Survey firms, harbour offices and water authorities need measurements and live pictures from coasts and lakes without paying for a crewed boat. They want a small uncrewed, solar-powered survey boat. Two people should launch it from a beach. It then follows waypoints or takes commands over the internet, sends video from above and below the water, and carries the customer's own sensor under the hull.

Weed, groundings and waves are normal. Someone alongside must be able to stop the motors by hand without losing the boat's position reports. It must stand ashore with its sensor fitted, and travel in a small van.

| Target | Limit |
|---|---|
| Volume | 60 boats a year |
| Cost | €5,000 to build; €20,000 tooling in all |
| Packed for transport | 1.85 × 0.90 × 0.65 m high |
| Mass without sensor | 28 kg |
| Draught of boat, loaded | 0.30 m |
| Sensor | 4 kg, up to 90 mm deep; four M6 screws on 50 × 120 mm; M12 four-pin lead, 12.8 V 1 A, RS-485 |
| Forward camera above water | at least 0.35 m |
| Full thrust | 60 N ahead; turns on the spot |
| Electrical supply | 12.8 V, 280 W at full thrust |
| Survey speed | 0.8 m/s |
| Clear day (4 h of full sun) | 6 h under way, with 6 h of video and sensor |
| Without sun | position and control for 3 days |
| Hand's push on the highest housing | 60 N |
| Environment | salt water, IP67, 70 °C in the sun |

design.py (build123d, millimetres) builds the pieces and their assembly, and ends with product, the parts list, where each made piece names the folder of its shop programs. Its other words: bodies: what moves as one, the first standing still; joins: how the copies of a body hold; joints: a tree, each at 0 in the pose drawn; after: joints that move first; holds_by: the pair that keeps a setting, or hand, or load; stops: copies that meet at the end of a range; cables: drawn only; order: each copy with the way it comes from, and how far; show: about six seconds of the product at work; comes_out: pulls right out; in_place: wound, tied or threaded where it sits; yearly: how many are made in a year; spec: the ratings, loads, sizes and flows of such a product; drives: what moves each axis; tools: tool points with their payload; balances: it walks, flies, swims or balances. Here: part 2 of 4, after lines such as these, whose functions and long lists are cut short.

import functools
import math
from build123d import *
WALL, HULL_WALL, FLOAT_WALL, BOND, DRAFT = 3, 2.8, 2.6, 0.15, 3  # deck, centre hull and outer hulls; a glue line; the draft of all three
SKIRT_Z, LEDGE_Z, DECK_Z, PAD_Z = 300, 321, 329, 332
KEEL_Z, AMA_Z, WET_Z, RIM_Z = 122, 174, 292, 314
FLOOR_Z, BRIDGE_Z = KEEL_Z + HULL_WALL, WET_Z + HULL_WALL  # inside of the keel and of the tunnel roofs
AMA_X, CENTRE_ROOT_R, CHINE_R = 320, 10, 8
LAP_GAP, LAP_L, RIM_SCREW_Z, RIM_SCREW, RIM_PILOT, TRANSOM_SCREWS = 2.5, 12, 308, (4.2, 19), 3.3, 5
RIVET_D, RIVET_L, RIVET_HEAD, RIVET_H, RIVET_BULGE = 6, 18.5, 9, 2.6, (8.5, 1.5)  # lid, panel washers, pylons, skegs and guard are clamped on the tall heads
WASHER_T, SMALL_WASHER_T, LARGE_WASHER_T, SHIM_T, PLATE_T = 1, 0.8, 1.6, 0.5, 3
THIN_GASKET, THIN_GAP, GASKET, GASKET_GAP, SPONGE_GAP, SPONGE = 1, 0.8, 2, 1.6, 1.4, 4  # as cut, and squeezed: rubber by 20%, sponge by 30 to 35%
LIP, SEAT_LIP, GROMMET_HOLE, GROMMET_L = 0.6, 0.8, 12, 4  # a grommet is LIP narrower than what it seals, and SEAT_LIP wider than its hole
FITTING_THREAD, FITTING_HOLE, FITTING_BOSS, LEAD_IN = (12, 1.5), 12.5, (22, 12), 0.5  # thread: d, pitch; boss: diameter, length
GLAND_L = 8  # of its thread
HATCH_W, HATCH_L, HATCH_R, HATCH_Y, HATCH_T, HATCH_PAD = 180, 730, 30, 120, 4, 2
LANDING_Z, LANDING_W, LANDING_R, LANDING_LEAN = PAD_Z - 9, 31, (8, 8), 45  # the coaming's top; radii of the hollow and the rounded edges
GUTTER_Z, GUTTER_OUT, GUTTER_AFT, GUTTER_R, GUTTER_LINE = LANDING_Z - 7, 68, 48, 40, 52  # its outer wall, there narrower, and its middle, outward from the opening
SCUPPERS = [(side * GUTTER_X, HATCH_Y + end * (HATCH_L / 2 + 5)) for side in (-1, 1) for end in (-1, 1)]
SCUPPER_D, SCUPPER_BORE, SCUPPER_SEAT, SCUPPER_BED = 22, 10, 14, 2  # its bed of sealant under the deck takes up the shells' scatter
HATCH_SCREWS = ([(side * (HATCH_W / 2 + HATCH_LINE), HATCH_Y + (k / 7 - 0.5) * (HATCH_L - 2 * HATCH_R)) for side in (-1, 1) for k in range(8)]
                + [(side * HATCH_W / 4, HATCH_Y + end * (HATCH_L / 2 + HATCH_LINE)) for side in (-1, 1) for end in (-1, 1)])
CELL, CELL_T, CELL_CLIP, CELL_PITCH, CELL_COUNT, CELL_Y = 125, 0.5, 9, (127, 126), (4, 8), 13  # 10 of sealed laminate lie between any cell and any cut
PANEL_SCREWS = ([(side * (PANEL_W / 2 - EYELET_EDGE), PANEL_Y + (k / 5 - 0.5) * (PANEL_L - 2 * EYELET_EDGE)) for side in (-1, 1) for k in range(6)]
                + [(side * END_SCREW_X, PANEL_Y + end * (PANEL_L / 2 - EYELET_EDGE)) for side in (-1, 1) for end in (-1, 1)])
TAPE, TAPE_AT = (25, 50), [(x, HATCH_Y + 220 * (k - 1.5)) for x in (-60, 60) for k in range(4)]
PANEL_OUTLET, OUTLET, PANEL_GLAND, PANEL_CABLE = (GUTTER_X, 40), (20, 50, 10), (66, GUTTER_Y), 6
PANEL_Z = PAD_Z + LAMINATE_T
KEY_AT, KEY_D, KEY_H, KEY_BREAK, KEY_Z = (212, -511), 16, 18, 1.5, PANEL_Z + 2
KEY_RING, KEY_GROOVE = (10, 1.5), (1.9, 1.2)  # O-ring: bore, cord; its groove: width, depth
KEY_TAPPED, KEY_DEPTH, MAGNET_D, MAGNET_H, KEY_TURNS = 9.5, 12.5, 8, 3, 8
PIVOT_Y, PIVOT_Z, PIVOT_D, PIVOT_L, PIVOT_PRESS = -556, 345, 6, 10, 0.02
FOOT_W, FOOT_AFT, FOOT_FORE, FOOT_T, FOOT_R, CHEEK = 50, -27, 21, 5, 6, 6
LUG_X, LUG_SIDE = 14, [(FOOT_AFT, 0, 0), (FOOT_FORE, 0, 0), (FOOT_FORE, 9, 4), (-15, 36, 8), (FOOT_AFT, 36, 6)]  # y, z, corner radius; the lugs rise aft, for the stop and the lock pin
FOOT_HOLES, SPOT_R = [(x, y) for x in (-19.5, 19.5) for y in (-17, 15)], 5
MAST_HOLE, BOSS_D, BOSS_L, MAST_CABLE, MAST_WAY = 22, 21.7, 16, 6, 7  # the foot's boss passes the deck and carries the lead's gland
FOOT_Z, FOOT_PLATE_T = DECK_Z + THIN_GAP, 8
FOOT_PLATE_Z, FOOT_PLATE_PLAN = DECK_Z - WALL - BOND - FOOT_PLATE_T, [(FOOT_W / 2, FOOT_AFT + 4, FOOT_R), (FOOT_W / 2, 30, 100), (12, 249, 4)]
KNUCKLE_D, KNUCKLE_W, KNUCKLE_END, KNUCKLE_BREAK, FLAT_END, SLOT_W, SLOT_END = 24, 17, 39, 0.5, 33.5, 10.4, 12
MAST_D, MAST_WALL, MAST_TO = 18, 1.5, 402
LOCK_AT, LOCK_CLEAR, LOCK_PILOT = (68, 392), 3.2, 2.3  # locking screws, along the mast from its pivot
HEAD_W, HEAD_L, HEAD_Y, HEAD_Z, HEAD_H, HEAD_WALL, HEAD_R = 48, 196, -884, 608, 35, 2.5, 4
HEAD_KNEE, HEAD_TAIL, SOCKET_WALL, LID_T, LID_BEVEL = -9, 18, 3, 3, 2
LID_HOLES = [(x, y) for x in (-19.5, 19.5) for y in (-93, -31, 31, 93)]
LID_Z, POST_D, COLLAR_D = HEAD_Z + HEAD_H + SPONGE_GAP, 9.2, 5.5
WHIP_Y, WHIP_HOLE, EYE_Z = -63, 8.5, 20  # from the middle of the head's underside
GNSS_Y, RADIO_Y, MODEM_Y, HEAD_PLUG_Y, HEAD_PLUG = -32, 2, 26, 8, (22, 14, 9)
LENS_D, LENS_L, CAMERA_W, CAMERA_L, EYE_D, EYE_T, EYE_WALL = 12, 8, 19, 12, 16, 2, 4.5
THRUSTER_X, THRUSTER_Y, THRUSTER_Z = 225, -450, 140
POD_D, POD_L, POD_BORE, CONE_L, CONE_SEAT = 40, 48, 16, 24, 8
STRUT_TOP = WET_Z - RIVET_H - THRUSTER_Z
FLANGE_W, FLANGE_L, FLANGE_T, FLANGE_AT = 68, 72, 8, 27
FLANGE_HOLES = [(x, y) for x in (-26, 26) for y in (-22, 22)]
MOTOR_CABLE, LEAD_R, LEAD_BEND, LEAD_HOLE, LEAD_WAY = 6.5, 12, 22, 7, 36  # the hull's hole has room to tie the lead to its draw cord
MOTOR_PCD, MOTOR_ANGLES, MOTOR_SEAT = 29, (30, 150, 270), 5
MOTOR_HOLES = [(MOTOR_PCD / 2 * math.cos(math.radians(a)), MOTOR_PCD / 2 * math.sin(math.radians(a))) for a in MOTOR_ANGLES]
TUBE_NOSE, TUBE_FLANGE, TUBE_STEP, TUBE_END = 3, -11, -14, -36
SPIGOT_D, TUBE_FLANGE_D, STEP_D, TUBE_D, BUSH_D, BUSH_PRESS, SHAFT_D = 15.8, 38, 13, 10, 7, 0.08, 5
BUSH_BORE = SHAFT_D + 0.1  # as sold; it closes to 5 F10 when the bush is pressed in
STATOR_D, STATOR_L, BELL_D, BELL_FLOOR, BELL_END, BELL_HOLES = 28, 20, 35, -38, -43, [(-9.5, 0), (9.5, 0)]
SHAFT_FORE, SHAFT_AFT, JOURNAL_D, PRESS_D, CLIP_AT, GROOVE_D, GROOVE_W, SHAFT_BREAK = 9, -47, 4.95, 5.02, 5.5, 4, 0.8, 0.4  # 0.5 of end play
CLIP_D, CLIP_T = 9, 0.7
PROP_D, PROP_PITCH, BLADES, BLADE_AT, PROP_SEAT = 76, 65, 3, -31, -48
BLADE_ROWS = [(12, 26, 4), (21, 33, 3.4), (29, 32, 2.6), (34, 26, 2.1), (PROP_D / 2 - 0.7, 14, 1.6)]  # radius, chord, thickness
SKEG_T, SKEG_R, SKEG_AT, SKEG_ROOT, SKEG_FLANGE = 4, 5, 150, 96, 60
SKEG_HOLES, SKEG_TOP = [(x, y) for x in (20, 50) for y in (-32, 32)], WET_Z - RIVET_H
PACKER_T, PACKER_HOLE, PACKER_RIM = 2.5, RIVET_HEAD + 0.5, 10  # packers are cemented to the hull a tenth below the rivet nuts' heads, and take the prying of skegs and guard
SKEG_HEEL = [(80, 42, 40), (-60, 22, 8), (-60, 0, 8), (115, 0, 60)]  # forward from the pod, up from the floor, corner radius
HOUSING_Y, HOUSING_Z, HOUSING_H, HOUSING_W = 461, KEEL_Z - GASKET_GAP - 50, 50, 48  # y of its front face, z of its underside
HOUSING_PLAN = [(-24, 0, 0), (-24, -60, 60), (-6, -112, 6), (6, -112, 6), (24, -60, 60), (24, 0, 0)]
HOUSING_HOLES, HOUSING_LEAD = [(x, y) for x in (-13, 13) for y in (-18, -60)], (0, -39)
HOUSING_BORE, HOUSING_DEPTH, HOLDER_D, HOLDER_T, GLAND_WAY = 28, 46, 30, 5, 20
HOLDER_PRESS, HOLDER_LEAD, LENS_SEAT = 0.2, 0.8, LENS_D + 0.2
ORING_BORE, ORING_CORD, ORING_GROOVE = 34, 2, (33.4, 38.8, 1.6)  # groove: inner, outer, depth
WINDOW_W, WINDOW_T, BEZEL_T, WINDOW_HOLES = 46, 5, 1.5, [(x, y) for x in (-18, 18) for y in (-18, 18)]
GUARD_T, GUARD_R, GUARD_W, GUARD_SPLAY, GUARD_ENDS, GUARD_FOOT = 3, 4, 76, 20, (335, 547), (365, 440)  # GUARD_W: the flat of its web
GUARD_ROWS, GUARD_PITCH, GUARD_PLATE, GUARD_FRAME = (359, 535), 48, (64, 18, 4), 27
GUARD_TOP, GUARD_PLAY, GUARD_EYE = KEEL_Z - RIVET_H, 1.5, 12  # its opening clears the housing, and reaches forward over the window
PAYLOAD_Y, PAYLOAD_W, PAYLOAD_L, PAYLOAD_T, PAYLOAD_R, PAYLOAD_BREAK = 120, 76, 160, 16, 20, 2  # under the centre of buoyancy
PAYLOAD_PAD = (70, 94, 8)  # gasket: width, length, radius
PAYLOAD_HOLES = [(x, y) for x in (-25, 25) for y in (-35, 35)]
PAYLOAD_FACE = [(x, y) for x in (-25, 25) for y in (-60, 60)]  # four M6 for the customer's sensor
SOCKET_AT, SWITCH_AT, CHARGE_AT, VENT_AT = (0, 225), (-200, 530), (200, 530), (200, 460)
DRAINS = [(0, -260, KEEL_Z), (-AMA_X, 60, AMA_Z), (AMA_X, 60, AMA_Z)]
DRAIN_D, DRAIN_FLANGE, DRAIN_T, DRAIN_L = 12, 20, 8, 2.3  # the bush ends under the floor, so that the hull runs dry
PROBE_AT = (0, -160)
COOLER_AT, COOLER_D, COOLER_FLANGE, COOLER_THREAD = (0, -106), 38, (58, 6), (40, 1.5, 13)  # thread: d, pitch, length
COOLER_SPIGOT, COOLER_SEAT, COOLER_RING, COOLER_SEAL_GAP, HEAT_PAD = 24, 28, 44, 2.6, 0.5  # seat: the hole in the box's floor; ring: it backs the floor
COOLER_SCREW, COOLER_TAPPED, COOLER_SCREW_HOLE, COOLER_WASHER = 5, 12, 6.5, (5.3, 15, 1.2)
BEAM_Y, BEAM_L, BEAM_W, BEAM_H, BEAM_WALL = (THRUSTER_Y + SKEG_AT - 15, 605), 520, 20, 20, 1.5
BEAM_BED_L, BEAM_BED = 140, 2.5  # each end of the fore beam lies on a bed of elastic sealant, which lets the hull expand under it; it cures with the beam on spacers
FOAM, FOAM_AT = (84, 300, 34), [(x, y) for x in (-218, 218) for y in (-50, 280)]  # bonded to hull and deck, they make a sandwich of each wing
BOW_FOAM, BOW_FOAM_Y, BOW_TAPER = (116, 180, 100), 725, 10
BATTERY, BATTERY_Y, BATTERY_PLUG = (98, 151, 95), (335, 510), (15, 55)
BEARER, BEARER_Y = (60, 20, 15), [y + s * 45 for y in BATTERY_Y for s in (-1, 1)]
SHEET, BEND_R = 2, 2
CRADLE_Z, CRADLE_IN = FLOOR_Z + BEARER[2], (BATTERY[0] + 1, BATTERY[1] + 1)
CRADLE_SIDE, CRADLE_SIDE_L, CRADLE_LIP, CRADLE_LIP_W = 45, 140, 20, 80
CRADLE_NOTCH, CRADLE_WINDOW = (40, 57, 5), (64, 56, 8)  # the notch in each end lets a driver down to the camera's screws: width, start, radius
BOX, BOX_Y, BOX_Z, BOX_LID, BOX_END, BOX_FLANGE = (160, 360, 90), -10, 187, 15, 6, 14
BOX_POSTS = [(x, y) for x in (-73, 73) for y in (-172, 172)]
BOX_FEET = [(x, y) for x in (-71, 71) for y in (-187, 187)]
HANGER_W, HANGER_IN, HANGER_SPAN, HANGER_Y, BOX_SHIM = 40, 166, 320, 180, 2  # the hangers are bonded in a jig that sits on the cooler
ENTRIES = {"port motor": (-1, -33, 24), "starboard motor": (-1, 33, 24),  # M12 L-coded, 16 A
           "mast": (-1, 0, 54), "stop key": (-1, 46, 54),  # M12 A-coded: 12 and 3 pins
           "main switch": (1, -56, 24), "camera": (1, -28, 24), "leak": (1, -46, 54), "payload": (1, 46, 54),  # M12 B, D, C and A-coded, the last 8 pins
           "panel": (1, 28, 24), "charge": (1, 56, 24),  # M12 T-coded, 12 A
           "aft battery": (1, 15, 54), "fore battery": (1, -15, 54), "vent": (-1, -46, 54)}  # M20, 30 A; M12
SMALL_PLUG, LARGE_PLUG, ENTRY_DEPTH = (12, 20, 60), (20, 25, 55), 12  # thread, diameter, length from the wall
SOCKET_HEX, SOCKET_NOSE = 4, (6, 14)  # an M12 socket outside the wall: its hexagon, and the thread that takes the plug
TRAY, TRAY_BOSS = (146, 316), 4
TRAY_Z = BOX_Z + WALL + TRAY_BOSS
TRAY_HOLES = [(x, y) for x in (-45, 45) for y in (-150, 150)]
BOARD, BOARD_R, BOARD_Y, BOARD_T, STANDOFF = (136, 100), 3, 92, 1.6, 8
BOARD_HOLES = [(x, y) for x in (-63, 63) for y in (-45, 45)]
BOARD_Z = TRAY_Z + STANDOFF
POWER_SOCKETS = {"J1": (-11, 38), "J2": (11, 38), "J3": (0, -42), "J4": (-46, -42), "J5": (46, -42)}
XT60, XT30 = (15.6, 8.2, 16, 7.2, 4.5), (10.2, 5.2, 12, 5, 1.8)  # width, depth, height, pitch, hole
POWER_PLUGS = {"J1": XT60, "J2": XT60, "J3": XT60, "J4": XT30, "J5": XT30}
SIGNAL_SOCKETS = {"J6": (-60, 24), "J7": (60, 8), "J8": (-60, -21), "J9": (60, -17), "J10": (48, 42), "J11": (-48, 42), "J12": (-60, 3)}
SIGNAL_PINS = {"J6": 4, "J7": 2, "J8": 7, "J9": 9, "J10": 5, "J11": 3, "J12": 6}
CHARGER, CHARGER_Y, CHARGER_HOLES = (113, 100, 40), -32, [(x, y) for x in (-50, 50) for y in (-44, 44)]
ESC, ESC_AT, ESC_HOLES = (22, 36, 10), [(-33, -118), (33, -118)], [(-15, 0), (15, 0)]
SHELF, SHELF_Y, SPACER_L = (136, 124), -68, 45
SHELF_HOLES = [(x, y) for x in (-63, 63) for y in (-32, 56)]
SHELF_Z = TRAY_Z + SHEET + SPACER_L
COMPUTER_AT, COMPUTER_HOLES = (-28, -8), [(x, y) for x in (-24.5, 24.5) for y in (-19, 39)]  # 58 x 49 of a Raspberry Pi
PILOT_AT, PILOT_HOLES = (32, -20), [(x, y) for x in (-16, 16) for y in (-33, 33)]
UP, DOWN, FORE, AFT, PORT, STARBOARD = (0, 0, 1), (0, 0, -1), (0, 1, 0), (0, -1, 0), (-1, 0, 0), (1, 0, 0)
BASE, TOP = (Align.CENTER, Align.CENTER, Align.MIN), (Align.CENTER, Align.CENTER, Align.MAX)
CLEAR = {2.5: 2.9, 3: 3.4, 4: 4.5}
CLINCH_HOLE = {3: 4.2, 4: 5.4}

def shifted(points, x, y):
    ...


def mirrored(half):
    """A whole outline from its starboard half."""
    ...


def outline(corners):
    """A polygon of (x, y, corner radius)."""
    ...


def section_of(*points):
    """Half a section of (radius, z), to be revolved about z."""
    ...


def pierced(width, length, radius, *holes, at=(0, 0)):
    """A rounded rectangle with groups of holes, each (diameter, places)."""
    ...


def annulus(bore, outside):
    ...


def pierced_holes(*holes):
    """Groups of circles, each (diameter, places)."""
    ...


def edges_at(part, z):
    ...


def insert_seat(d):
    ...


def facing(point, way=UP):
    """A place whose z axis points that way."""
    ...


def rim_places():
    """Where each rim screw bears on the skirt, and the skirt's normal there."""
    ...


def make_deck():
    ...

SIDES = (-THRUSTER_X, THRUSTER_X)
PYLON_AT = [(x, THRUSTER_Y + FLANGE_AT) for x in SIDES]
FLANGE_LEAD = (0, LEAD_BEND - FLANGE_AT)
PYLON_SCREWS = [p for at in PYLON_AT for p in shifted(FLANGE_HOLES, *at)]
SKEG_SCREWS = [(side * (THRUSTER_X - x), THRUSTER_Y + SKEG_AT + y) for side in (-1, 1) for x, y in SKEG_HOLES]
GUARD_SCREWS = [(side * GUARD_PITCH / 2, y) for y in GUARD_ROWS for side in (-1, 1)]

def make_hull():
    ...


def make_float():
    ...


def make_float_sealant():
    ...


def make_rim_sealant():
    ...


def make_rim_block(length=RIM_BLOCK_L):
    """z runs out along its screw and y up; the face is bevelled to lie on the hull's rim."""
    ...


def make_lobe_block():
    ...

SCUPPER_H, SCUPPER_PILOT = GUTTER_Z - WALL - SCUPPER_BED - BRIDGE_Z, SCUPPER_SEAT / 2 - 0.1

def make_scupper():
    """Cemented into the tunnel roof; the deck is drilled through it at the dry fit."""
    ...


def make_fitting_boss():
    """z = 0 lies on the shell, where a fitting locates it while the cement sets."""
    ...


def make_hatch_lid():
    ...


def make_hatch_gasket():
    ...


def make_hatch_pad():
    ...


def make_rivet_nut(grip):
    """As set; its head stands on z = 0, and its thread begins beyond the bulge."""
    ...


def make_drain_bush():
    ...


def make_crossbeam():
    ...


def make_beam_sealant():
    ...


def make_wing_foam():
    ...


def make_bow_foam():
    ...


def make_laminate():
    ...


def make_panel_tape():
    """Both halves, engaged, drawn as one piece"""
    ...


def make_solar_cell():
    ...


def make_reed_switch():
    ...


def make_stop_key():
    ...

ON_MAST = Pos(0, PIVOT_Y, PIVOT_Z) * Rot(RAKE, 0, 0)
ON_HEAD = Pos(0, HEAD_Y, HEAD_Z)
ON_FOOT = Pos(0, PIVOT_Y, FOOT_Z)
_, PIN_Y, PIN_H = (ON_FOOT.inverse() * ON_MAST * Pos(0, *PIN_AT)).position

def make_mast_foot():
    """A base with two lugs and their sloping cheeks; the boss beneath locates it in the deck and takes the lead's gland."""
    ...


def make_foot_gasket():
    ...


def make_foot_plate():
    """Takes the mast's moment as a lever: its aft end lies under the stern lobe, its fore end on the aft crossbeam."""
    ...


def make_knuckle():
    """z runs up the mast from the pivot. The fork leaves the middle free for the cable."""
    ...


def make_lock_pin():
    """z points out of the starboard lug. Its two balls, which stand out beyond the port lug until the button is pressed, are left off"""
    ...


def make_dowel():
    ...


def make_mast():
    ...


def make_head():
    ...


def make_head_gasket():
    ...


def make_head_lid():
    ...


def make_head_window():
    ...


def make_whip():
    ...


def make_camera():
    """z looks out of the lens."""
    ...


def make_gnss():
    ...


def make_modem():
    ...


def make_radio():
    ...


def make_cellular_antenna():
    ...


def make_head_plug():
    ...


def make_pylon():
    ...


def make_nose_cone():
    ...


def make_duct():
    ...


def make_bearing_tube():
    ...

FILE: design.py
def make_bush():
    with BuildPart() as bush:
        revolve(section_of((BUSH_BORE / 2, 1), (4.75, 1), (4.75, 0), ((BUSH_D + BUSH_PRESS) / 2, 0), ((BUSH_D + BUSH_PRESS) / 2, -7.5), (BUSH_D / 2 - 0.3, -8), (BUSH_BORE / 2, -8)))
    return bush.part


def make_stator():
    with BuildPart() as stator:
        Cylinder(STATOR_D / 2, STATOR_L, align=TOP)
        fillet(stator.edges().filter_by(GeomType.CIRCLE), 1)
        Hole(TUBE_D / 2)
    return stator.part


def make_bell():
    with BuildPart() as bell:
        revolve(section_of((SHAFT_D / 2, BELL_FLOOR), (STATOR_D / 2 + 0.5, BELL_FLOOR), (STATOR_D / 2 + 0.5, TUBE_STEP - 1), (BELL_D / 2, TUBE_STEP - 1),
                           (BELL_D / 2, BELL_END + 1), (BELL_D / 2 - 1, BELL_END), (SHAFT_D / 2, BELL_END)))
        extrude(pierced_holes((3, BELL_HOLES)), amount=BELL_END, mode=Mode.SUBTRACT)
    return bell.part


def make_shaft():
    journal, seat = JOURNAL_D / 2, PRESS_D / 2
    with BuildPart() as shaft:
        revolve(section_of((0, SHAFT_FORE), (journal, SHAFT_FORE), (journal, CLIP_AT + GROOVE_W), (GROOVE_D / 2, CLIP_AT + GROOVE_W), (GROOVE_D / 2, CLIP_AT),
                           (journal, CLIP_AT), (journal, BELL_FLOOR), (seat, BELL_FLOOR), (seat, BELL_END), (GROOVE_D / 2, BELL_END), (GROOVE_D / 2, BELL_END - GROOVE_W),
                           (seat, BELL_END - GROOVE_W), (seat, SHAFT_AFT), (0, SHAFT_AFT)))
        chamfer(edges_at(shaft.part, SHAFT_FORE) + edges_at(shaft.part, SHAFT_AFT), SHAFT_BREAK)
    return shaft.part


def make_port_propeller():
    """Left-handed, with blades of constant pitch, on a hub that cups the motor's bell."""
    with BuildPart() as blade:
        for radius, chord, thickness in BLADE_ROWS:
            with BuildSketch(Plane.YZ.offset(radius).shift_origin((radius, 0, BLADE_AT))):
                Ellipse(chord / 2, thickness / 2, rotation=-math.degrees(math.atan(PROP_PITCH / (2 * math.pi * radius))))
        loft()
    with BuildPart() as wheel:
        with BuildSketch(Plane.XZ):
            with BuildLine():
                Polyline((0, PROP_SEAT - 20), (0, TUBE_STEP - 2), (POD_D / 2, TUBE_STEP - 2), (POD_D / 2, BELL_END))
                Spline((POD_D / 2, BELL_END), (0, PROP_SEAT - 20), tangents=((0, -1), (-1, 0)))
            make_face()
        revolve()
        with PolarLocations(0, BLADES, start_angle=60):
            add(blade.part)
        with Locations((0, 0, BELL_END)):
            Cylinder(BELL_D / 2 + 0.4, -BELL_END, align=BASE, mode=Mode.SUBTRACT)
            Cylinder(SHAFT_D / 2 + 0.15, BELL_END - SHAFT_AFT + 1, align=TOP, mode=Mode.SUBTRACT)
            Cylinder(CLIP_D / 2 + 0.5, CLIP_T + 0.5, align=TOP, mode=Mode.SUBTRACT)
        with Locations(*[facing((x, y, PROP_SEAT - 20), DOWN) for x, y in BELL_HOLES]):
            CounterBoreHole(CLEAR[3] / 2, 3.3, 20, depth=30)
    return wheel.part


def make_starboard_propeller():
    with BuildPart() as wheel:
        mirror(make_port_propeller(), about=Plane.YZ)
    return wheel.part


def make_pylon_gasket():
    with BuildPart() as gasket:
        extrude(pierced(FLANGE_W, FLANGE_L, 10, (RIVET_HEAD, FLANGE_HOLES), (LEAD_WAY, [FLANGE_LEAD])), amount=SPONGE)
    return gasket.part


def make_stern_plate():
    """Backs pylon and skeg under the aft crossbeam; x runs outboard from the thruster, y forward from its pod. The port one is turned over."""
    fore, aft, holes = SKEG_AT + SKEG_ROOT / 2 - 4, FLANGE_AT - FLANGE_L / 2, shifted(FLANGE_HOLES, 0, FLANGE_AT) + [(-x, SKEG_AT + y) for x, y in SKEG_HOLES]
    corners = [(FLANGE_W / 2 + 2, aft, 8), (FLANGE_W / 2 + 2, fore, 30), (-SKEG_FLANGE, fore, 8), (-SKEG_FLANGE, fore - SKEG_ROOT, 30), (-FLANGE_W / 2 - 2, aft, 8)]
    with BuildPart() as plate:
        with BuildSketch():
            add(outline(corners))
            add(pierced_holes((RIVET_D + 0.1, holes), (LEAD_WAY, [(0, LEAD_BEND)])), mode=Mode.SUBTRACT)
        extrude(amount=PLATE_T, dir=UP)
    return plate.part


SKEG_NECK = SKEG_TOP - SKEG_R - SKEG_T  # where the bend begins


def skeg_outline(top):
    """y forward from the pod's aft face, z up from the floor."""
    fore, aft = SKEG_AT + SKEG_ROOT / 2, SKEG_AT - SKEG_ROOT / 2
    return outline([(fore, SKEG_NECK - 20, 100), (fore, top, 0), (aft, top, 0), (aft, SKEG_NECK - 20, 100), *SKEG_HEEL])


def make_starboard_skeg():
    half, under = SKEG_T / 2, SKEG_TOP - SKEG_T
    bend = [(half, 0, 0), (half, SKEG_TOP, SKEG_R + SKEG_T), (-SKEG_FLANGE, SKEG_TOP, 0), (-SKEG_FLANGE, under, 0), (-half, under, SKEG_R), (-half, 0, 0)]
    with BuildPart() as skeg:
        extrude(Plane.XZ * outline(bend), amount=SKEG_TOP, both=True)
        extrude(Plane.YZ * skeg_outline(SKEG_TOP), amount=SKEG_FLANGE, both=True, mode=Mode.INTERSECT)
        with BuildSketch(Plane.XY.offset(SKEG_TOP)):
            add(pierced_holes((CLEAR[4], [(-x, SKEG_AT + y) for x, y in SKEG_HOLES])))
        extrude(amount=-SKEG_T, mode=Mode.SUBTRACT)
    return skeg.part


def make_port_skeg():
    with BuildPart() as skeg:
        mirror(make_starboard_skeg(), about=Plane.YZ)
    return skeg.part


SKEG_MIDDLE = (SKEG_HOLES[0][0] + SKEG_HOLES[-1][0]) / 2  # between its rows of screws


def make_skeg_packer():
    width = 2 * (SKEG_FLANGE - SKEG_MIDDLE)
    with BuildPart() as packer:
        with BuildSketch():
            add(pierced(width, SKEG_ROOT, 4, (PACKER_HOLE, shifted(SKEG_HOLES, -SKEG_MIDDLE, 0))))
            RectangleRounded(width - 2 * PACKER_RIM, 2 * (SKEG_HOLES[-1][1] - PACKER_RIM), 4, mode=Mode.SUBTRACT)
        extrude(amount=PACKER_T)
    return packer.part


# ---------------------------------------------------------------- under the keel
HOUSING_FACE = Plane((0, 0, HOUSING_H / 2), x_dir=(-1, 0, 0), z_dir=FORE)


def make_camera_housing():
    with BuildPart() as housing:
        extrude(outline(HOUSING_PLAN), amount=HOUSING_H, dir=UP)
        with Locations(HOUSING_FACE):
            CounterBoreHole(HOUSING_BORE / 2, HOLDER_D / 2, HOLDER_T, depth=HOUSING_DEPTH)
            with Locations(*WINDOW_HOLES):
                insert_seat(3)
        with BuildSketch(HOUSING_FACE):
            Circle(ORING_GROOVE[1] / 2)
            Circle(ORING_GROOVE[0] / 2, mode=Mode.SUBTRACT)
        extrude(amount=-ORING_GROOVE[2], mode=Mode.SUBTRACT)
        with Locations(Plane.XY.offset(HOUSING_H)):
            with Locations(*HOUSING_HOLES):
                insert_seat(4)
            with Locations(HOUSING_LEAD):
                Hole(SMALL_PLUG[0] / 2, depth=HOUSING_H / 2)  # M12 x 1.5 for the gland
    return housing.part


def make_camera_holder():
    with BuildPart() as holder:
        Cylinder((HOLDER_D + HOLDER_PRESS) / 2, HOLDER_T, align=TOP)
        chamfer(edges_at(holder.part, -HOLDER_T), HOLDER_LEAD)
        Hole(LENS_SEAT / 2)
    return holder.part


def make_camera_window():
    with BuildPart() as window:
        extrude(pierced(WINDOW_W, WINDOW_W, 5, (CLEAR[3], WINDOW_HOLES)), amount=WINDOW_T)
    return window.part


def make_bezel():
    with BuildPart() as bezel:
        extrude(pierced(WINDOW_W, WINDOW_W, 5, (CLEAR[3], WINDOW_HOLES), (HOLDER_D, [(0, 0)])), amount=BEZEL_T)
    return bezel.part


def make_camera_gasket():
    with BuildPart() as gasket:
        with BuildSketch():
            add(outline(HOUSING_PLAN))
            add(pierced_holes((CLEAR[4], HOUSING_HOLES), (GLAND_WAY, [HOUSING_LEAD])), mode=Mode.SUBTRACT)
        extrude(amount=GASKET, dir=UP)
    return gasket.part


def make_camera_plate():
    with BuildPart() as plate:
        extrude(pierced(HOUSING_W, 62, 8, (CLEAR[4], HOUSING_HOLES), (GLAND_WAY, [HOUSING_LEAD]), at=HOUSING_LEAD), amount=PLATE_T)
    return plate.part


GUARD_TURN = math.radians(90 - GUARD_SPLAY)
GUARD_KNEE = (GUARD_W / 2 + GUARD_R * math.sin(GUARD_TURN), GUARD_TOP - GUARD_T - GUARD_R * (1 - math.cos(GUARD_TURN)))  # x, z where a runner's inside leaves the bend
RUNNER_L = GUARD_KNEE[1] / math.sin(GUARD_TURN)


def guard_web(hole=CLEAR[4]):
    """The flat under the keel, with its opening for the camera housing."""
    opening = [(x, y or GUARD_EYE, radius) for x, y, radius in HOUSING_PLAN]
    with BuildSketch(mode=Mode.PRIVATE) as web:
        with Locations((0, sum(GUARD_ENDS) / 2)):
            Rectangle(GUARD_W, GUARD_ENDS[1] - GUARD_ENDS[0])
        add(pierced_holes((hole, GUARD_SCREWS)), mode=Mode.SUBTRACT)
        add(Pos(0, HOUSING_Y) * offset(outline(opening), GUARD_PLAY, mode=Mode.PRIVATE), mode=Mode.SUBTRACT)
    return web.face()


def runner():
    """x runs down from the bend, y forward. The window keeps it from steering the bow."""
    (aft, fore), (heel, toe) = GUARD_ENDS, GUARD_FOOT
    with BuildSketch(mode=Mode.PRIVATE) as window:
        Polygon((-10, aft), (RUNNER_L, heel), (RUNNER_L, toe), (-10, fore + 15), align=None)
        offset(amount=-GUARD_FRAME)
        fillet(window.vertices(), 8)
    return (outline([(0, aft, 0), (10, aft, 20), (RUNNER_L, heel, 15), (RUNNER_L, toe, 50), (10, fore, 10), (0, fore, 0)]) - window.face()).face()


def make_keel_guard():
    slope = Plane((GUARD_KNEE[0], 0, GUARD_KNEE[1]), x_dir=(math.cos(GUARD_TURN), 0, -math.sin(GUARD_TURN)), z_dir=(math.sin(GUARD_TURN), 0, math.cos(GUARD_TURN)))
    with BuildPart() as side:
        with BuildSketch(Plane.YZ.offset(GUARD_W / 2)):
            with Locations((sum(GUARD_ENDS) / 2, GUARD_TOP - GUARD_T / 2)):
                Rectangle(GUARD_ENDS[1] - GUARD_ENDS[0], GUARD_T)
        revolve(axis=Axis((GUARD_W / 2, 0, GUARD_TOP - GUARD_T - GUARD_R), FORE), revolution_arc=90 - GUARD_SPLAY)
        extrude(slope * runner(), amount=GUARD_T, dir=slope.z_dir)
    with BuildPart() as guard:
        extrude(Pos(0, 0, GUARD_TOP) * guard_web(), amount=GUARD_T, dir=DOWN)
        add(side.part)
        mirror(side.part, about=Plane.YZ)
    return guard.part


def make_guard_packer():
    aft, fore = HOUSING_Y + GUARD_EYE + PACKER_RIM, GUARD_ROWS[1] - PACKER_RIM
    with BuildPart() as packer:
        with BuildSketch():
            add(guard_web(PACKER_HOLE))
            add(pierced(GUARD_W - 2 * PACKER_RIM, fore - aft, 4, at=(0, (aft + fore) / 2)), mode=Mode.SUBTRACT)
        extrude(amount=PACKER_T, dir=UP)
    return packer.part


def make_guard_plate():
    with BuildPart() as plate:
        extrude(pierced(*GUARD_PLATE, (RIVET_D + 0.1, [(-GUARD_PITCH / 2, 0), (GUARD_PITCH / 2, 0)])), amount=PLATE_T)
    return plate.part


def make_payload_mount():
    with BuildPart() as mount:
        extrude(pierced(PAYLOAD_W, PAYLOAD_L, PAYLOAD_R), amount=-PAYLOAD_T)
        chamfer(edges_at(mount.part, -PAYLOAD_T), PAYLOAD_BREAK)
        with Locations(*PAYLOAD_HOLES):
            insert_seat(4)
        with Locations(*[facing((x, y, -PAYLOAD_T), DOWN) for x, y in PAYLOAD_FACE]):
            insert_seat(6)
    return mount.part


def make_payload_gasket():
    with BuildPart() as gasket:
        extrude(pierced(*PAYLOAD_PAD, (CLEAR[4], PAYLOAD_HOLES), (38, [(0, -21), (0, 21)])), amount=GASKET)
    return gasket.part


def make_payload_plate():
    """Backs the mount and the payload's socket."""
    width, length, radius = PAYLOAD_PAD
    socket = SOCKET_AT[1] - PAYLOAD_Y
    reach = socket + 25 - length / 2
    with BuildPart() as plate:
        extrude(pierced(width, length + reach, radius, (CLEAR[4], PAYLOAD_HOLES), (36, [(0, -20), (0, 20), (0, 68)]), (FITTING_HOLE, [(0, socket)]), at=(0, reach / 2)), amount=PLATE_T)
    return plate.part


MOUNT_Z = KEEL_Z - GASKET_GAP  # the faces that bear on the keel's gaskets
COOLER_TOP, COOLER_SHOULDER = TRAY_Z - HEAT_PAD - MOUNT_Z, BOX_Z - COOLER_SEAL_GAP - MOUNT_Z
COOLER_RELIEF = (COOLER_THREAD[0] / 2 - 1.2, 3)  # behind the thread: radius, width
COOLER_POST = [(COOLER_SPIGOT / 2 - 1, COOLER_TOP), (COOLER_SPIGOT / 2, COOLER_TOP - 1), (COOLER_SPIGOT / 2, COOLER_SHOULDER), (COOLER_D / 2 - LEAD_IN, COOLER_SHOULDER),
               (COOLER_D / 2, COOLER_SHOULDER - LEAD_IN), (COOLER_D / 2, COOLER_THREAD[2] + 1), (COOLER_THREAD[0] / 2, COOLER_THREAD[2])]
COOLER_RIM = [(COOLER_FLANGE[0] / 2, 3 - COOLER_FLANGE[1]), (COOLER_FLANGE[0] / 2 - 3, -COOLER_FLANGE[1])]


def make_cooler():
    relief, width = COOLER_RELIEF
    with BuildPart() as cooler:
        revolve(section_of((0, COOLER_TOP), *COOLER_POST, (COOLER_THREAD[0] / 2, width), (relief, width), (relief, 0), (COOLER_FLANGE[0] / 2, 0), *COOLER_RIM, (0, -COOLER_FLANGE[1])))
        with Locations((0, 0, COOLER_TOP)):
            Hole(COOLER_SCREW / 2, depth=COOLER_TAPPED)  # M5
    return cooler.part


def make_cooler_gasket():
    with BuildPart() as gasket:
        extrude(annulus(COOLER_THREAD[0] + 0.5, COOLER_FLANGE[0]), amount=GASKET)
    return gasket.part


def make_cooler_seal():
    with BuildPart() as seal:
        extrude(annulus(COOLER_SPIGOT + 0.5, COOLER_D), amount=SPONGE)
    return seal.part


def make_cooler_ring():
    with BuildPart() as ring:
        extrude(annulus(COOLER_SEAT, COOLER_RING), amount=TRAY_BOSS)
    return ring.part


def bulkhead_fitting(inside, *outside):
    """An M12 x 1.5 fitting whose thread points to -z; outside: its steps as (diameter, height)."""
    with BuildPart() as fitting:
        Cylinder(FITTING_THREAD[0] / 2, inside, align=TOP)
        for diameter, height in outside:
            Cylinder(diameter / 2, height, align=BASE)
        chamfer(fitting.edges().sort_by(Axis.Z)[-1], 1)
    return fitting.part


def make_payload_socket():
    return bulkhead_fitting(14, (19, 5), (15, 20))


def make_charge_socket():
    return bulkhead_fitting(14, (19, 4), (16, 14))


def make_main_switch():
    return bulkhead_fitting(14, (18, 3), (15, 5))


def make_vent():
    return bulkhead_fitting(10, (17, 6))


def make_box_socket():
    with BuildPart() as socket:
        Cylinder(SMALL_PLUG[0] / 2, ENTRY_DEPTH, align=TOP)
        Cylinder(SMALL_PLUG[0] / 2, SOCKET_NOSE[1], align=BASE)
        with BuildSketch():
            RegularPolygon(SMALL_PLUG[0] / 2 + 2, 6, major_radius=False)
        extrude(amount=SOCKET_HEX)
    return socket.part


def make_lead_plug():
    """Coupling nut, terminal shell and gland nut; z = 0 is the box's wall."""
    (thread, diameter, length), (mouth, floor) = SMALL_PLUG, SOCKET_NOSE
    nut, shell = diameter / 2 - 2, diameter / 2
    with BuildPart() as plug:
        revolve(section_of((0, floor), (thread / 2, floor), (thread / 2, mouth), (nut, mouth), (nut, 18), (shell, 20), (shell, 46), (nut, 48), (nut, length - 3), (nut - 2, length), (0, length)))
    return plug.part


def make_battery_socket():
    """A socket in the box's wall with its lead's plug, drawn as one piece"""
    thread, diameter, length = LARGE_PLUG
    with BuildPart() as socket:
        Cylinder(thread / 2, ENTRY_DEPTH, align=TOP)
        Cylinder(thread / 2, length - 12, align=BASE)
        with BuildSketch():
            RegularPolygon(thread / 2 + 2, 6, major_radius=False)
        extrude(amount=4)
        revolve(section_of((0, 8), (diameter / 2, 8), (diameter / 2, 20), (diameter / 2 - 1, 21), (diameter / 2 - 1, length - 12), (thread / 2 - 1, length), (0, length)))
    return socket.part


def make_leak_probe():
    with BuildPart() as probe:
        Box(12, 30, 1.6, align=BASE)
        Box(10, 20, 6, align=BASE)  # sponge over two electrodes
    return probe.part


# ---------------------------------------------------------------- batteries and electronics
def make_bearer():
    with BuildPart() as bearer:
        Box(*BEARER)
    return bearer.part


def channel(inside, height, flange=0):
    """The section of a bent sheet U, its underside on y = 0; with flange, the span of a hat."""
    x, top = inside / 2, height
    half = [(x + SHEET, 0, BEND_R + SHEET), (x + SHEET, top, 0), (x, top, 0), (x, SHEET, BEND_R)]
    if flange:
        half[1:3] = [(x + SHEET, top - SHEET, BEND_R), (flange / 2, top - SHEET, 0), (flange / 2, top, 0), (x, top, BEND_R + SHEET)]
    return outline(mirrored(half))


def cradle_openings():
    width, start, radius = CRADLE_NOTCH
    with BuildSketch(mode=Mode.PRIVATE) as openings:
        RectangleRounded(*CRADLE_WINDOW)
        with PolarLocations(start, 2, start_angle=90):
            RectangleRounded(CRADLE_SIDE_L / 2, width, radius, align=(Align.MIN, Align.CENTER))
    return openings.sketch


def make_cradle():
    width, length = CRADLE_IN
    with BuildPart() as cradle:
        extrude(Plane.XZ * channel(width, CRADLE_SIDE), amount=CRADLE_SIDE_L / 2, both=True)
        extrude(Plane.YZ * channel(length, CRADLE_LIP), amount=CRADLE_LIP_W / 2, both=True)
        extrude(cradle_openings(), amount=CRADLE_LIP, mode=Mode.SUBTRACT)
    return cradle.part


def make_battery():
    with BuildPart() as battery:
        Box(*BATTERY, align=BASE)
        fillet(battery.edges(), 3)
        with Locations((*BATTERY_PLUG, BATTERY[2])):
            Box(16, 9, 8, align=BASE)  # XT60 socket
        with Locations((-BATTERY_PLUG[0], -BATTERY_PLUG[1], BATTERY[2])):
            Box(24, 12, 10, align=BASE)  # fuse cap
    return battery.part


def make_strap():
    width, height = CRADLE_IN[0] + 2 * SHEET, BATTERY[2] + SHEET
    with BuildPart() as strap:
        with BuildSketch(Plane.XZ):
            with Locations((0, height / 2)):
                RectangleRounded(width + 3, height + 3, 5.5)
                RectangleRounded(width, height, 4, mode=Mode.SUBTRACT)
        extrude(amount=12.5, both=True)
        with Locations((0, 0, height)):
            Box(30, 31, 7, align=BASE)  # cam buckle
    return strap.part


HANGER_Z = BOX_Z - BOX_SHIM - SHEET
HANGER_H = BRIDGE_Z + BOND + SHEET - HANGER_Z
HANGER_HOLES = [(x, y - HANGER_Y) for x, y in BOX_FEET if y > 0]


def make_hanger():
    with BuildPart() as hanger:
        extrude(Plane.XZ * channel(HANGER_IN, HANGER_H, HANGER_SPAN), amount=HANGER_W / 2, both=True)
        extrude(pierced_holes((CLINCH_HOLE[4], HANGER_HOLES)), amount=SHEET, mode=Mode.SUBTRACT)
    return hanger.part


def box_wall():
    """The section of the box's walls and corner posts."""
    with BuildSketch(mode=Mode.PRIVATE) as wall:
        RectangleRounded(BOX[0], BOX[1], 6)
        RectangleRounded(BOX[0] - 2 * WALL, BOX[1] - 2 * BOX_END, 3, mode=Mode.SUBTRACT)
        add(pierced_holes((12, BOX_POSTS)))
        add(pierced_holes((CLEAR[4], BOX_POSTS)), mode=Mode.SUBTRACT)
    return wall.sketch


BOX_H = BOX[2] - BOX_LID
ENTRY_PLACES = {name: ((x, end * BOX[1] / 2, z), (0, end, 0)) for name, (end, x, z) in ENTRIES.items()}
ENTRY_PLUGS = {name: LARGE_PLUG if "battery" in name else SMALL_PLUG for name in ENTRIES}
COOLER_IN_BOX = (COOLER_AT[0], COOLER_AT[1] - BOX_Y)


def make_box():
    with BuildPart() as box:
        extrude(box_wall(), amount=BOX_H)
        extrude(pierced(BOX[0], BOX[1] + 2 * BOX_FLANGE, 6, (CLEAR[4], BOX_FEET), (COOLER_SEAT, [COOLER_IN_BOX])), amount=WALL)
        extrude(pierced_holes((8, BOX_POSTS)), amount=BOX_H)
        extrude(pierced_holes((9, TRAY_HOLES)), amount=TRAY_Z - BOX_Z)
        with Locations(*[(x, y, BOX_H) for x, y in BOX_POSTS]):
            Hole(2, depth=12)
        with Locations(*[(x, y, TRAY_Z - BOX_Z) for x, y in TRAY_HOLES]):
            Hole(1.5, depth=5.5)
        for name, place in ENTRY_PLACES.items():
            with Locations(facing(*place)):
                Hole(ENTRY_PLUGS[name][0] / 2, depth=BOX_END + 0.5)
    return box.part


def make_box_seal():
    with BuildPart() as seal:
        extrude(box_wall(), amount=GASKET)
    return seal.part


def make_box_lid():
    height = BOX_LID - GASKET_GAP
    with BuildPart() as lid:
        extrude(pierced(BOX[0], BOX[1], 6, (CLEAR[4], BOX_POSTS)), amount=-WALL)
        extrude(box_wall(), amount=-height)
        chamfer(lid.faces().sort_by(Axis.Z)[-1].outer_wire().edges(), 1)
    return lid.part


TRAY_NUTS = shifted(CHARGER_HOLES, 0, CHARGER_Y) + [p for at in ESC_AT for p in shifted(ESC_HOLES, *at)] + shifted(SHELF_HOLES, 0, SHELF_Y)
TRAY_STANDOFFS = shifted(BOARD_HOLES, 0, BOARD_Y)
COMPUTER_POSTS, PILOT_POSTS = shifted(COMPUTER_HOLES, *COMPUTER_AT), shifted(PILOT_HOLES, *PILOT_AT)


def make_tray():
    """Carries the power parts and leads their heat to the cooler."""
    with BuildPart() as tray:
        extrude(pierced(*TRAY, 6, (CLEAR[3], TRAY_HOLES), (CLINCH_HOLE[3], TRAY_NUTS + TRAY_STANDOFFS), (COOLER_SCREW_HOLE, [COOLER_IN_BOX])), amount=SHEET)
    return tray.part

def make_shelf():
    with BuildPart() as shelf:
        extrude(pierced(*SHELF, 5, (CLEAR[3], SHELF_HOLES), (CLINCH_HOLE[3], COMPUTER_POSTS + PILOT_POSTS)), amount=SHEET)
    return shelf.part


def pins(size):
    return [(-size[3] / 2, 0), (size[3] / 2, 0)]


def make_power_board():
    with BuildPart() as board:
        extrude(pierced(*BOARD, BOARD_R, (3.2, BOARD_HOLES), *[(size[4], shifted(pins(size), *POWER_SOCKETS[name])) for name, size in POWER_PLUGS.items()]), amount=BOARD_T)
    return board.part


def make_power_plug(size):
    width, depth, height, _, hole = size
    with BuildPart() as plug:
        with BuildSketch() as keyed:
            Rectangle(width, depth)
            chamfer(keyed.vertices().group_by(Axis.X)[0], depth / 3)
        extrude(amount=height)
        with Locations(*pins(size)):
            Cylinder(hole / 2 - 0.1, 3.5, align=TOP)
    return plug.part


def make_signal_plug(name):
    width = 2.5 * SIGNAL_PINS[name]
    with BuildPart() as plug:
        Box(width + 2.4, 5.8, 7, align=BASE)
        Box(width, 4.2, 10, align=BASE)
    return plug.part


def make_charger():
    width, length, height = CHARGER
    with BuildPart() as charger:
        extrude(pierced(width, length, 4, (CLEAR[3], CHARGER_HOLES)), amount=3)
        extrude(pierced(width, length - 24, 5), amount=height)
        fillet(edges_at(charger.part, height), 4)
        with Locations((0, length / 2 - 8)):
            Box(60, 16, 18, align=BASE)  # screw terminals
    return charger.part


def make_speed_controller():
    width, length, height = ESC
    with BuildPart() as esc:
        extrude(pierced(width + 16, length, 3, (CLEAR[3], ESC_HOLES)), amount=3)
        extrude(pierced(width, length, 2), amount=height)
    return esc.part


def make_computer():
    with BuildPart() as computer:
        extrude(pierced(56, 85, 3, (2.7, COMPUTER_HOLES)), amount=1.5)
        with Locations((-18, -33), (0, -33), (18, -33)):
            Box(14, 19, 16, align=BASE)  # USB and network sockets
        with Locations((0, 10)):
            Box(20, 20, 10, align=BASE)  # processor under its heat sink
        with Locations((-24.5, 10), (24.5, 10)):
            Box(5, 48, 9, align=BASE)
        with Locations((0, 38)):
            Box(30, 6, 8, align=BASE)  # supply and camera sockets
    return computer.part


def make_autopilot():
    with BuildPart() as pilot:
        extrude(pierced(42, 76, 5, (CLEAR[3], PILOT_HOLES)), amount=2)
        extrude(pierced(42, 56, 3), amount=14)
        chamfer(edges_at(pilot.part, 14), 2)
    return pilot.part


# ---------------------------------------------------------------- standard parts
def make_button_screw(d, length):
    """ISO 7380"""
    r, head, k = d / 2, {6: 10.5}.get(d, 1.9 * d) / 2, 0.55 * d
    with BuildPart() as screw:
        with BuildSketch(Plane.XZ):
            with BuildLine():
                Polyline((0.4 * d, k), (0, k), (0, -length), (0.78 * r, -length), (r, 0.12 * d - length), (r, 0), (head, 0), (head, 0.15 * k))
                RadiusArc((head, 0.15 * k), (0.4 * d, k), -1.1 * d)
            make_face()
        revolve()
        with BuildSketch(Plane.XY.offset(k)):
            RegularPolygon(0.31 * d, 6, major_radius=False)
        extrude(amount=-0.6 * k, mode=Mode.SUBTRACT)
    return screw.part


def make_tapping_screw(d, length):
    r, head, k = d / 2, 0.95 * d, 0.83 * d
    with BuildPart() as screw:
        revolve(section_of((0, -length), (0.2 * r, -length), (r, 0.8 * d - length), (r, 0), (head, 0), (head, 0.55 * k), (0.65 * head, k), (0, k)))
        with Locations((0, 0, k)):
            for turn in (0, 90):
                Box(d, 0.2 * d, 0.4 * k, rotation=(0, 0, turn), align=TOP, mode=Mode.SUBTRACT)
    return screw.part


def make_ring(bore, outside, z0, z1):
    """Washers, inserts and standoffs."""
    with BuildPart() as ring:
        revolve(section_of((bore / 2, z0), (outside / 2, z0), (outside / 2, z1), (bore / 2, z1)))
    return ring.part


def make_nut(d, flats, height):
    with BuildPart() as nut:
        with BuildSketch():
            RegularPolygon(flats / 2, 6, major_radius=False)
            Circle(d / 2, mode=Mode.SUBTRACT)
        extrude(amount=height)
    return nut.part


def make_clinch_nut(d, outside, height):
    with BuildPart() as nut:
        Cylinder(outside / 2, height, align=BASE)
        Cylinder(CLINCH_HOLE[d] / 2, 0.9, align=TOP)
        Hole(d / 2)
    return nut.part


def make_spacer():
    with BuildPart() as spacer:
        with BuildSketch():
            RegularPolygon(2.75, 6, major_radius=False)
        extrude(amount=SPACER_L)
        Cylinder(1.5, 4, align=TOP)
        with Locations((0, 0, SPACER_L)):
            Hole(1.5, depth=8)
    return spacer.part


def make_gland():
    with BuildPart() as gland:
        revolve(section_of((3.1, -GLAND_L), (6, -GLAND_L), (6, 5.5), (8.35, 5.5), (8.35, 16), (6, 22), (3.1, 22)))
        with BuildSketch():
            RegularPolygon(7.5, 6, major_radius=False)
            Circle(3.1, mode=Mode.SUBTRACT)
        extrude(amount=3.5)
    return gland.part


def make_grommet(cable):
    bore, r, flange = (cable - LIP) / 2, (GROMMET_HOLE + SEAT_LIP) / 2, GROMMET_HOLE / 2 + 2
    with BuildPart() as grommet:
        revolve(section_of((bore, 1.5), (flange, 1.5), (flange, 0), (r, 0), (r, 0.6 - GROMMET_L), (r - 0.6, -GROMMET_L), (bore, -GROMMET_L)))
    return grommet.part


def make_clip():
    """DIN 6799 for a groove of 4"""
    with BuildPart() as clip:
        with BuildSketch():
            Circle(CLIP_D / 2)
            Circle(GROOVE_D / 2, mode=Mode.SUBTRACT)
            Rectangle(5, 3.3, align=(Align.MIN, Align.CENTER), mode=Mode.SUBTRACT)
        extrude(amount=CLIP_T)
    return clip.part


def make_o_ring(bore, cord):
    with BuildPart() as ring:
        Torus((bore + cord) / 2, cord / 2)
    return ring.part


def make_magnet():
    with BuildPart() as magnet:
        Cylinder(MAGNET_D / 2, MAGNET_H, align=BASE)
    return magnet.part


# ---------------------------------------------------------------- places
ON_THRUSTER = [Plane((x, THRUSTER_Y, THRUSTER_Z), x_dir=PORT, z_dir=FORE).location for x in SIDES]
ON_HOUSING = Pos(0, HOUSING_Y, HOUSING_Z)
ON_WINDOW = ON_HOUSING * HOUSING_FACE.location
ON_BATTERY = [Pos(0, y, CRADLE_Z + SHEET) * Rot(0, 0, turn) for y, turn in zip(BATTERY_Y, (0, 180))]  # their sockets face each other
ON_BOX, ON_TRAY, ON_SHELF = Pos(0, BOX_Y, BOX_Z), Pos(0, BOX_Y, TRAY_Z), Pos(0, BOX_Y + SHELF_Y, SHELF_Z)
ON_BOARD = Pos(0, BOX_Y + BOARD_Y, BOARD_Z)
ON_HANGER = [Pos(0, BOX_Y, HANGER_Z) * Rot(0, 0, turn) * Pos(0, HANGER_Y, 0) for turn in (180, 0)]
FLIP = Rot(180, 0, 0)
HATCH_Z, HATCH_TOP = LANDING_Z + RIVET_H, LANDING_Z + RIVET_H + HATCH_T
CEMENT = BOND / 2  # the line of solvent cement between two pieces of ASA
RIM_DEPTH = (WALL + LAP_GAP + HULL_WALL + CEMENT) / math.cos(math.radians(2 * DRAFT))  # from a screw's head to its block
LOBE_PLACES, BLOCK_PLACES = rim_places()[1:3], rim_places()[:1] + rim_places()[3:]
PANEL_GLAND_Z, FOOT_GLAND_Z = GUTTER_Z - WALL - CEMENT - FITTING_BOSS[1], FOOT_Z - BOSS_L
CELLS = [((i - (CELL_COUNT[0] - 1) / 2) * CELL_PITCH[0], CELL_Y + (j - (CELL_COUNT[1] - 1) / 2) * CELL_PITCH[1]) for i in range(CELL_COUNT[0]) for j in range(CELL_COUNT[1])]
SIDEWAYS = {"J6", "J7", "J8", "J9", "J12"}  # these sockets lie along the board's side edges


def spots(places, z, on=Location()):
    return [on * Pos(x, y, z) for x, y in places]


if __name__ == "__main__":
    m25x8, m3x6, m3x8, m3x10, m3x12, m3x16 = (make_button_screw(*size) for size in ((2.5, 8), (3, 6), (3, 8), (3, 10), (3, 12), (3, 16)))
    m4x10, m4x16, m4x20, m4x25, m5x12, m6x12 = (make_button_screw(*size) for size in ((4, 10), (4, 16), (4, 20), (4, 25), (5, 12), (6, 12)))
    insert25, insert3, insert4, insert6 = (make_ring(d, d + 1, -length, 0) for d, length in ((2.5, 4), (3, 6), (4, 8), (6, 10)))
    wide4, steel5 = make_ring(4.3, 12, 0, WASHER_T), make_ring(5.3, 10, 0, WASHER_T)
    gland, vent, camera, bush = make_gland(), make_vent(), make_camera(), make_bush()
    lock_screw, rim_screw, standoff = make_tapping_screw(2.9, 6.5), make_tapping_screw(*RIM_SCREW), make_ring(3, 4.2, 0, STANDOFF)
    xt60 = make_power_plug(XT60)

    def copies(piece, places):
        return [place * piece for place in places]

    def beneath(places, z):
        return [spot * FLIP for spot in spots(places, z)]

    def on_thrusters(*places):
        return [on * place for on in ON_THRUSTER for place in places or [Location()]]

    def in_rim(places):
        return [Plane(point - out * RIM_DEPTH, x_dir=Vector(UP).cross(out), z_dir=out).location for point, out in places]

    def on_pivot(x):
        return [facing((side * x, PIVOT_Y, PIVOT_Z), (side, 0, 0)) for side in (-1, 1)]

    def on_board(name):
        return ON_BOARD * Pos(*{**POWER_SOCKETS, **SIGNAL_SOCKETS}[name], BOARD_T) * Rot(0, 0, 90 * (name in SIDEWAYS))

    def in_wall(plug):
        return [ON_BOX * facing(*place) for name, place in ENTRY_PLACES.items() if ENTRY_PLUGS[name] == plug and name != "vent"]

    assembly = Compound(children=[
        Location() * make_hull(),  # Hull-1
        Location() * make_deck(),  # Deck-1
        *copies(make_float(), [Pos(-AMA_X, 0), Pos(AMA_X, 0)]),  # Float
        *copies(make_float_sealant(), [Pos(-AMA_X, 0), Pos(AMA_X, 0)]),  # Float sealant
        Location() * make_rim_sealant(),  # Rim sealant-1
        *copies(make_rim_block(), in_rim(BLOCK_PLACES)),  # Rim block
        *copies(make_lobe_block(), in_rim(LOBE_PLACES)),  # Lobe block
        *copies(rim_screw, [facing(*place) for place in rim_places()[:TRANSOM_SCREWS]]),  # Transom screw
        *copies(rim_screw, [facing(*place) for place in rim_places()[TRANSOM_SCREWS:]]),  # Rim screw
        *copies(make_crossbeam(), [Pos(0, y, BRIDGE_Z + under + BEAM_H / 2) for y, under in zip(BEAM_Y, (PLATE_T, BEAM_BED))]),  # Crossbeam
        *copies(make_beam_sealant(), [Pos(side * (BEAM_L - BEAM_BED_L) / 2, BEAM_Y[1], BRIDGE_Z) for side in (-1, 1)]),  # Beam sealant
        *copies(make_wing_foam(), spots(FOAM_AT, (BRIDGE_Z + PAD_Z - WALL) / 2)),  # Wing foam
        Pos(0, BOW_FOAM_Y, DECK_Z - WALL - BOW_FOAM[2] / 2) * make_bow_foam(),  # Bow foam-1
        *copies(make_drain_bush(), [Pos(*at) for at in DRAINS]),  # Drain bush
        *copies(make_ring(6.4, 12, 0, LARGE_WASHER_T), [Pos(x, y, z - DRAIN_T) * FLIP for x, y, z in DRAINS]),  # Drain washer
        *copies(m6x12, [Pos(x, y, z - DRAIN_T - LARGE_WASHER_T) * FLIP for x, y, z in DRAINS]),  # Drain screw
        Pos(*PROBE_AT, FLOOR_Z) * make_leak_probe(),  # Leak probe-1
        Pos(*SOCKET_AT, KEEL_Z) * FLIP * make_payload_socket(),  # Payload socket-1
        Pos(*SWITCH_AT, WET_Z) * FLIP * make_main_switch(),  # Main switch-1
        Pos(*CHARGE_AT, WET_Z) * FLIP * make_charge_socket(),  # Charge socket-1
        Pos(*VENT_AT, WET_Z) * FLIP * vent,  # Vent-1
        Pos(*SOCKET_AT, FLOOR_Z + PLATE_T) * make_nut(12, 18, 6),  # Nut M12-1
        *copies(make_fitting_boss(), spots([SWITCH_AT, CHARGE_AT, VENT_AT], BRIDGE_Z + CEMENT) + beneath([KEY_AT], PAD_Z - WALL - CEMENT) + beneath([PANEL_GLAND], GUTTER_Z - WALL - CEMENT)),  # Fitting boss
        # hatch, panel and stop key
        *copies(make_scupper(), spots(SCUPPERS, BRIDGE_Z)),  # Scupper
        *copies(make_ring(SCUPPER_BORE, SCUPPER_D, 0, SCUPPER_BED), spots(SCUPPERS, BRIDGE_Z + SCUPPER_H)),  # Scupper sealant
        *copies(make_rivet_nut(WALL + WASHER_T), spots(HATCH_SCREWS, LANDING_Z) + spots(PANEL_SCREWS, PAD_Z)),  # Rivet nut
        *copies(make_ring(RIVET_D + 0.1, 12, 0, WASHER_T), beneath(HATCH_SCREWS, LANDING_Z - WALL) + beneath(PANEL_SCREWS, PAD_Z - WALL)),  # Backing washer
        Pos(0, 0, LANDING_Z) * make_hatch_gasket(),  # Hatch gasket-1
        Pos(0, 0, HATCH_Z) * make_hatch_lid(),  # Hatch lid-1
        Pos(0, 0, HATCH_TOP) * make_hatch_pad(),  # Hatch pad-1
        *copies(m4x20, spots(HATCH_SCREWS, HATCH_TOP)),  # Hatch screw
        *copies(make_panel_tape(), spots(TAPE_AT, HATCH_TOP)),  # Panel tape
        Pos(*PANEL_GLAND, PANEL_GLAND_Z) * FLIP * gland,  # Panel gland-1
        Pos(0, 0, PAD_Z) * make_laminate(),  # Panel laminate-1
        *copies(make_solar_cell(), spots(CELLS, PANEL_Z)),  # Solar cell
        *copies(make_ring(4.3, 16, 0, WASHER_T), spots(PANEL_SCREWS, PAD_Z + RIVET_H)),  # Panel washer
        *copies(m4x16, spots(PANEL_SCREWS, PAD_Z + RIVET_H + WASHER_T)),  # Panel screw
        Pos(*KEY_AT, PAD_Z) * make_reed_switch(),  # Reed switch-1
        Pos(*KEY_AT, KEY_Z - KEY_GROOVE[1] / 2) * make_o_ring(*KEY_RING),  # Key O-ring-1
        Pos(*KEY_AT, KEY_Z) * make_stop_key(),  # Stop key-1
        Pos(*KEY_AT, KEY_Z + KEY_DEPTH - MAGNET_H) * make_magnet(),  # Magnet-1
        # mast
        Pos(0, PIVOT_Y, DECK_Z) * make_foot_gasket(),  # Foot gasket-1
        ON_FOOT * make_mast_foot(),  # Mast foot-1
        Pos(0, PIVOT_Y, FOOT_PLATE_Z) * make_foot_plate(),  # Foot plate-1
        Pos(0, PIVOT_Y, FOOT_GLAND_Z) * FLIP * gland,  # Foot gland-1
        *copies(make_ring(4.3, 9, 0, SMALL_WASHER_T), spots(FOOT_HOLES, FOOT_T, ON_FOOT)),  # Foot washer
        *copies(m4x20, spots(FOOT_HOLES, FOOT_T + SMALL_WASHER_T, ON_FOOT)),  # Foot screw
        ON_MAST * make_knuckle(),  # Knuckle-1
        *copies(make_ring(PIVOT_D + 0.2, 12, 0, SHIM_T), on_pivot(KNUCKLE_W / 2)),  # Pivot washer
        *copies(make_dowel(), on_pivot(LUG_X - PIVOT_L)),  # Pivot pin
        ON_FOOT * facing((LUG_X, PIN_Y, PIN_H), STARBOARD) * make_lock_pin(),  # Lock pin-1
        ON_MAST * make_mast(),  # Mast-1
        ON_MAST * facing((0, -MAST_D / 2, LOCK_AT[0]), AFT) * lock_screw,  # Lock screw-1
        ON_MAST * facing((0, MAST_D / 2 + SOCKET_WALL, LOCK_AT[1]), FORE) * lock_screw,  # Lock screw-2
        ON_HEAD * make_head(),  # Head-1
        ON_MAST * Pos(0, 0, MAST_TO + GROMMET_L) * make_grommet(MAST_CABLE),  # Mast grommet-1
        *copies(insert25, spots(LID_HOLES, HEAD_H + SPONGE_GAP, ON_HEAD)),  # Head insert
        ON_HEAD * facing((0, HEAD_L / 2, EYE_Z), FORE) * make_head_window(),  # Head window-1
        ON_HEAD * Plane((0, HEAD_L / 2 - EYE_WALL, EYE_Z), x_dir=PORT, z_dir=FORE).location * camera,  # Camera-1
        ON_HEAD * Pos(0, MODEM_Y, HEAD_WALL) * make_modem(),  # Modem-1
        ON_HEAD * Pos(0, RADIO_Y, HEAD_WALL) * make_radio(),  # Radio-1
        ON_HEAD * Pos(HEAD_W / 2 - HEAD_WALL - 0.25, 0, EYE_Z) * make_cellular_antenna(),  # Cellular antenna-1
        ON_HEAD * Pos(0, 0, HEAD_H) * make_head_gasket(),  # Head gasket-1
        Pos(0, HEAD_Y, LID_Z) * make_head_lid(),  # Head lid-1
        Pos(0, HEAD_Y + GNSS_Y, LID_Z) * make_gnss(),  # Satellite receiver-1
        Pos(0, HEAD_Y + HEAD_PLUG_Y, LID_Z) * make_head_plug(),  # Mast plug-1
        Pos(0, HEAD_Y + WHIP_Y, LID_Z + LID_T) * make_whip(),  # Whip antenna-1
        Pos(0, HEAD_Y + WHIP_Y, LID_Z) * FLIP * make_ring(8.4, 16, 0, LARGE_WASHER_T),  # Washer M8-1
        Pos(0, HEAD_Y + WHIP_Y, LID_Z - LARGE_WASHER_T) * FLIP * make_nut(8, 13, 4),  # Nut M8-1
        *copies(m25x8, spots(LID_HOLES, LID_Z + LID_T, Pos(0, HEAD_Y))),  # Head screw
        # thrusters, port first
        *copies(make_pylon(), on_thrusters()),  # Pylon
        *copies(make_grommet(MOTOR_CABLE), on_thrusters(facing((0, STRUT_TOP, LEAD_BEND), FORE))),  # Grommet
        *copies(insert3, on_thrusters(Pos(0, 0, POD_L - 3))),  # Cone insert
        *copies(make_nose_cone(), on_thrusters(Pos(0, 0, POD_L))),  # Nose cone
        *copies(m3x16, on_thrusters(Pos(0, 0, POD_L + CONE_SEAT))),  # Cone screw
        *copies(make_duct(), on_thrusters()),  # Duct
        *copies(make_bearing_tube(), on_thrusters()),  # Bearing tube
        *copies(m3x16, on_thrusters(*spots(MOTOR_HOLES, MOTOR_SEAT))),  # Motor screw
        *copies(bush, on_thrusters(Pos(0, 0, TUBE_NOSE), Pos(0, 0, TUBE_END) * FLIP)),  # Bush
        *copies(make_stator(), on_thrusters(Pos(0, 0, TUBE_STEP))),  # Stator
        *copies(make_bell(), on_thrusters()),  # Rotor bell
        *copies(make_shaft(), on_thrusters()),  # Shaft
        *copies(steel5, on_thrusters(Pos(0, 0, CLIP_AT - WASHER_T), Pos(0, 0, BELL_FLOOR))),  # Thrust washer
        *copies(make_clip(), on_thrusters(Pos(0, 0, CLIP_AT), Pos(0, 0, BELL_END - CLIP_T))),  # Shaft clip
        ON_THRUSTER[0] * make_port_propeller(),  # Port propeller-1
        ON_THRUSTER[1] * make_starboard_propeller(),  # Starboard propeller-1
        *copies(m3x10, on_thrusters(*[spot * FLIP for spot in spots(BELL_HOLES, PROP_SEAT)])),  # Propeller screw
        *copies(make_pylon_gasket(), spots(PYLON_AT, WET_Z - SPONGE)),  # Pylon gasket
        *copies(make_stern_plate(), [Pos(-THRUSTER_X, THRUSTER_Y, BRIDGE_Z + PLATE_T) * Rot(0, 180, 0), Pos(THRUSTER_X, THRUSTER_Y, BRIDGE_Z)]),  # Stern plate
        *copies(make_rivet_nut(HULL_WALL + PLATE_T), beneath(PYLON_SCREWS + SKEG_SCREWS, WET_Z) + beneath(GUARD_SCREWS, KEEL_Z)),  # Hull nut
        *copies(wide4, beneath(PYLON_SCREWS, WET_Z - RIVET_H - FLANGE_T)),  # Pylon washer
        *copies(m4x25, beneath(PYLON_SCREWS, WET_Z - RIVET_H - FLANGE_T - WASHER_T)),  # Pylon screw
        Pos(-THRUSTER_X, THRUSTER_Y) * make_port_skeg(),  # Port skeg-1
        Pos(THRUSTER_X, THRUSTER_Y) * make_starboard_skeg(),  # Starboard skeg-1
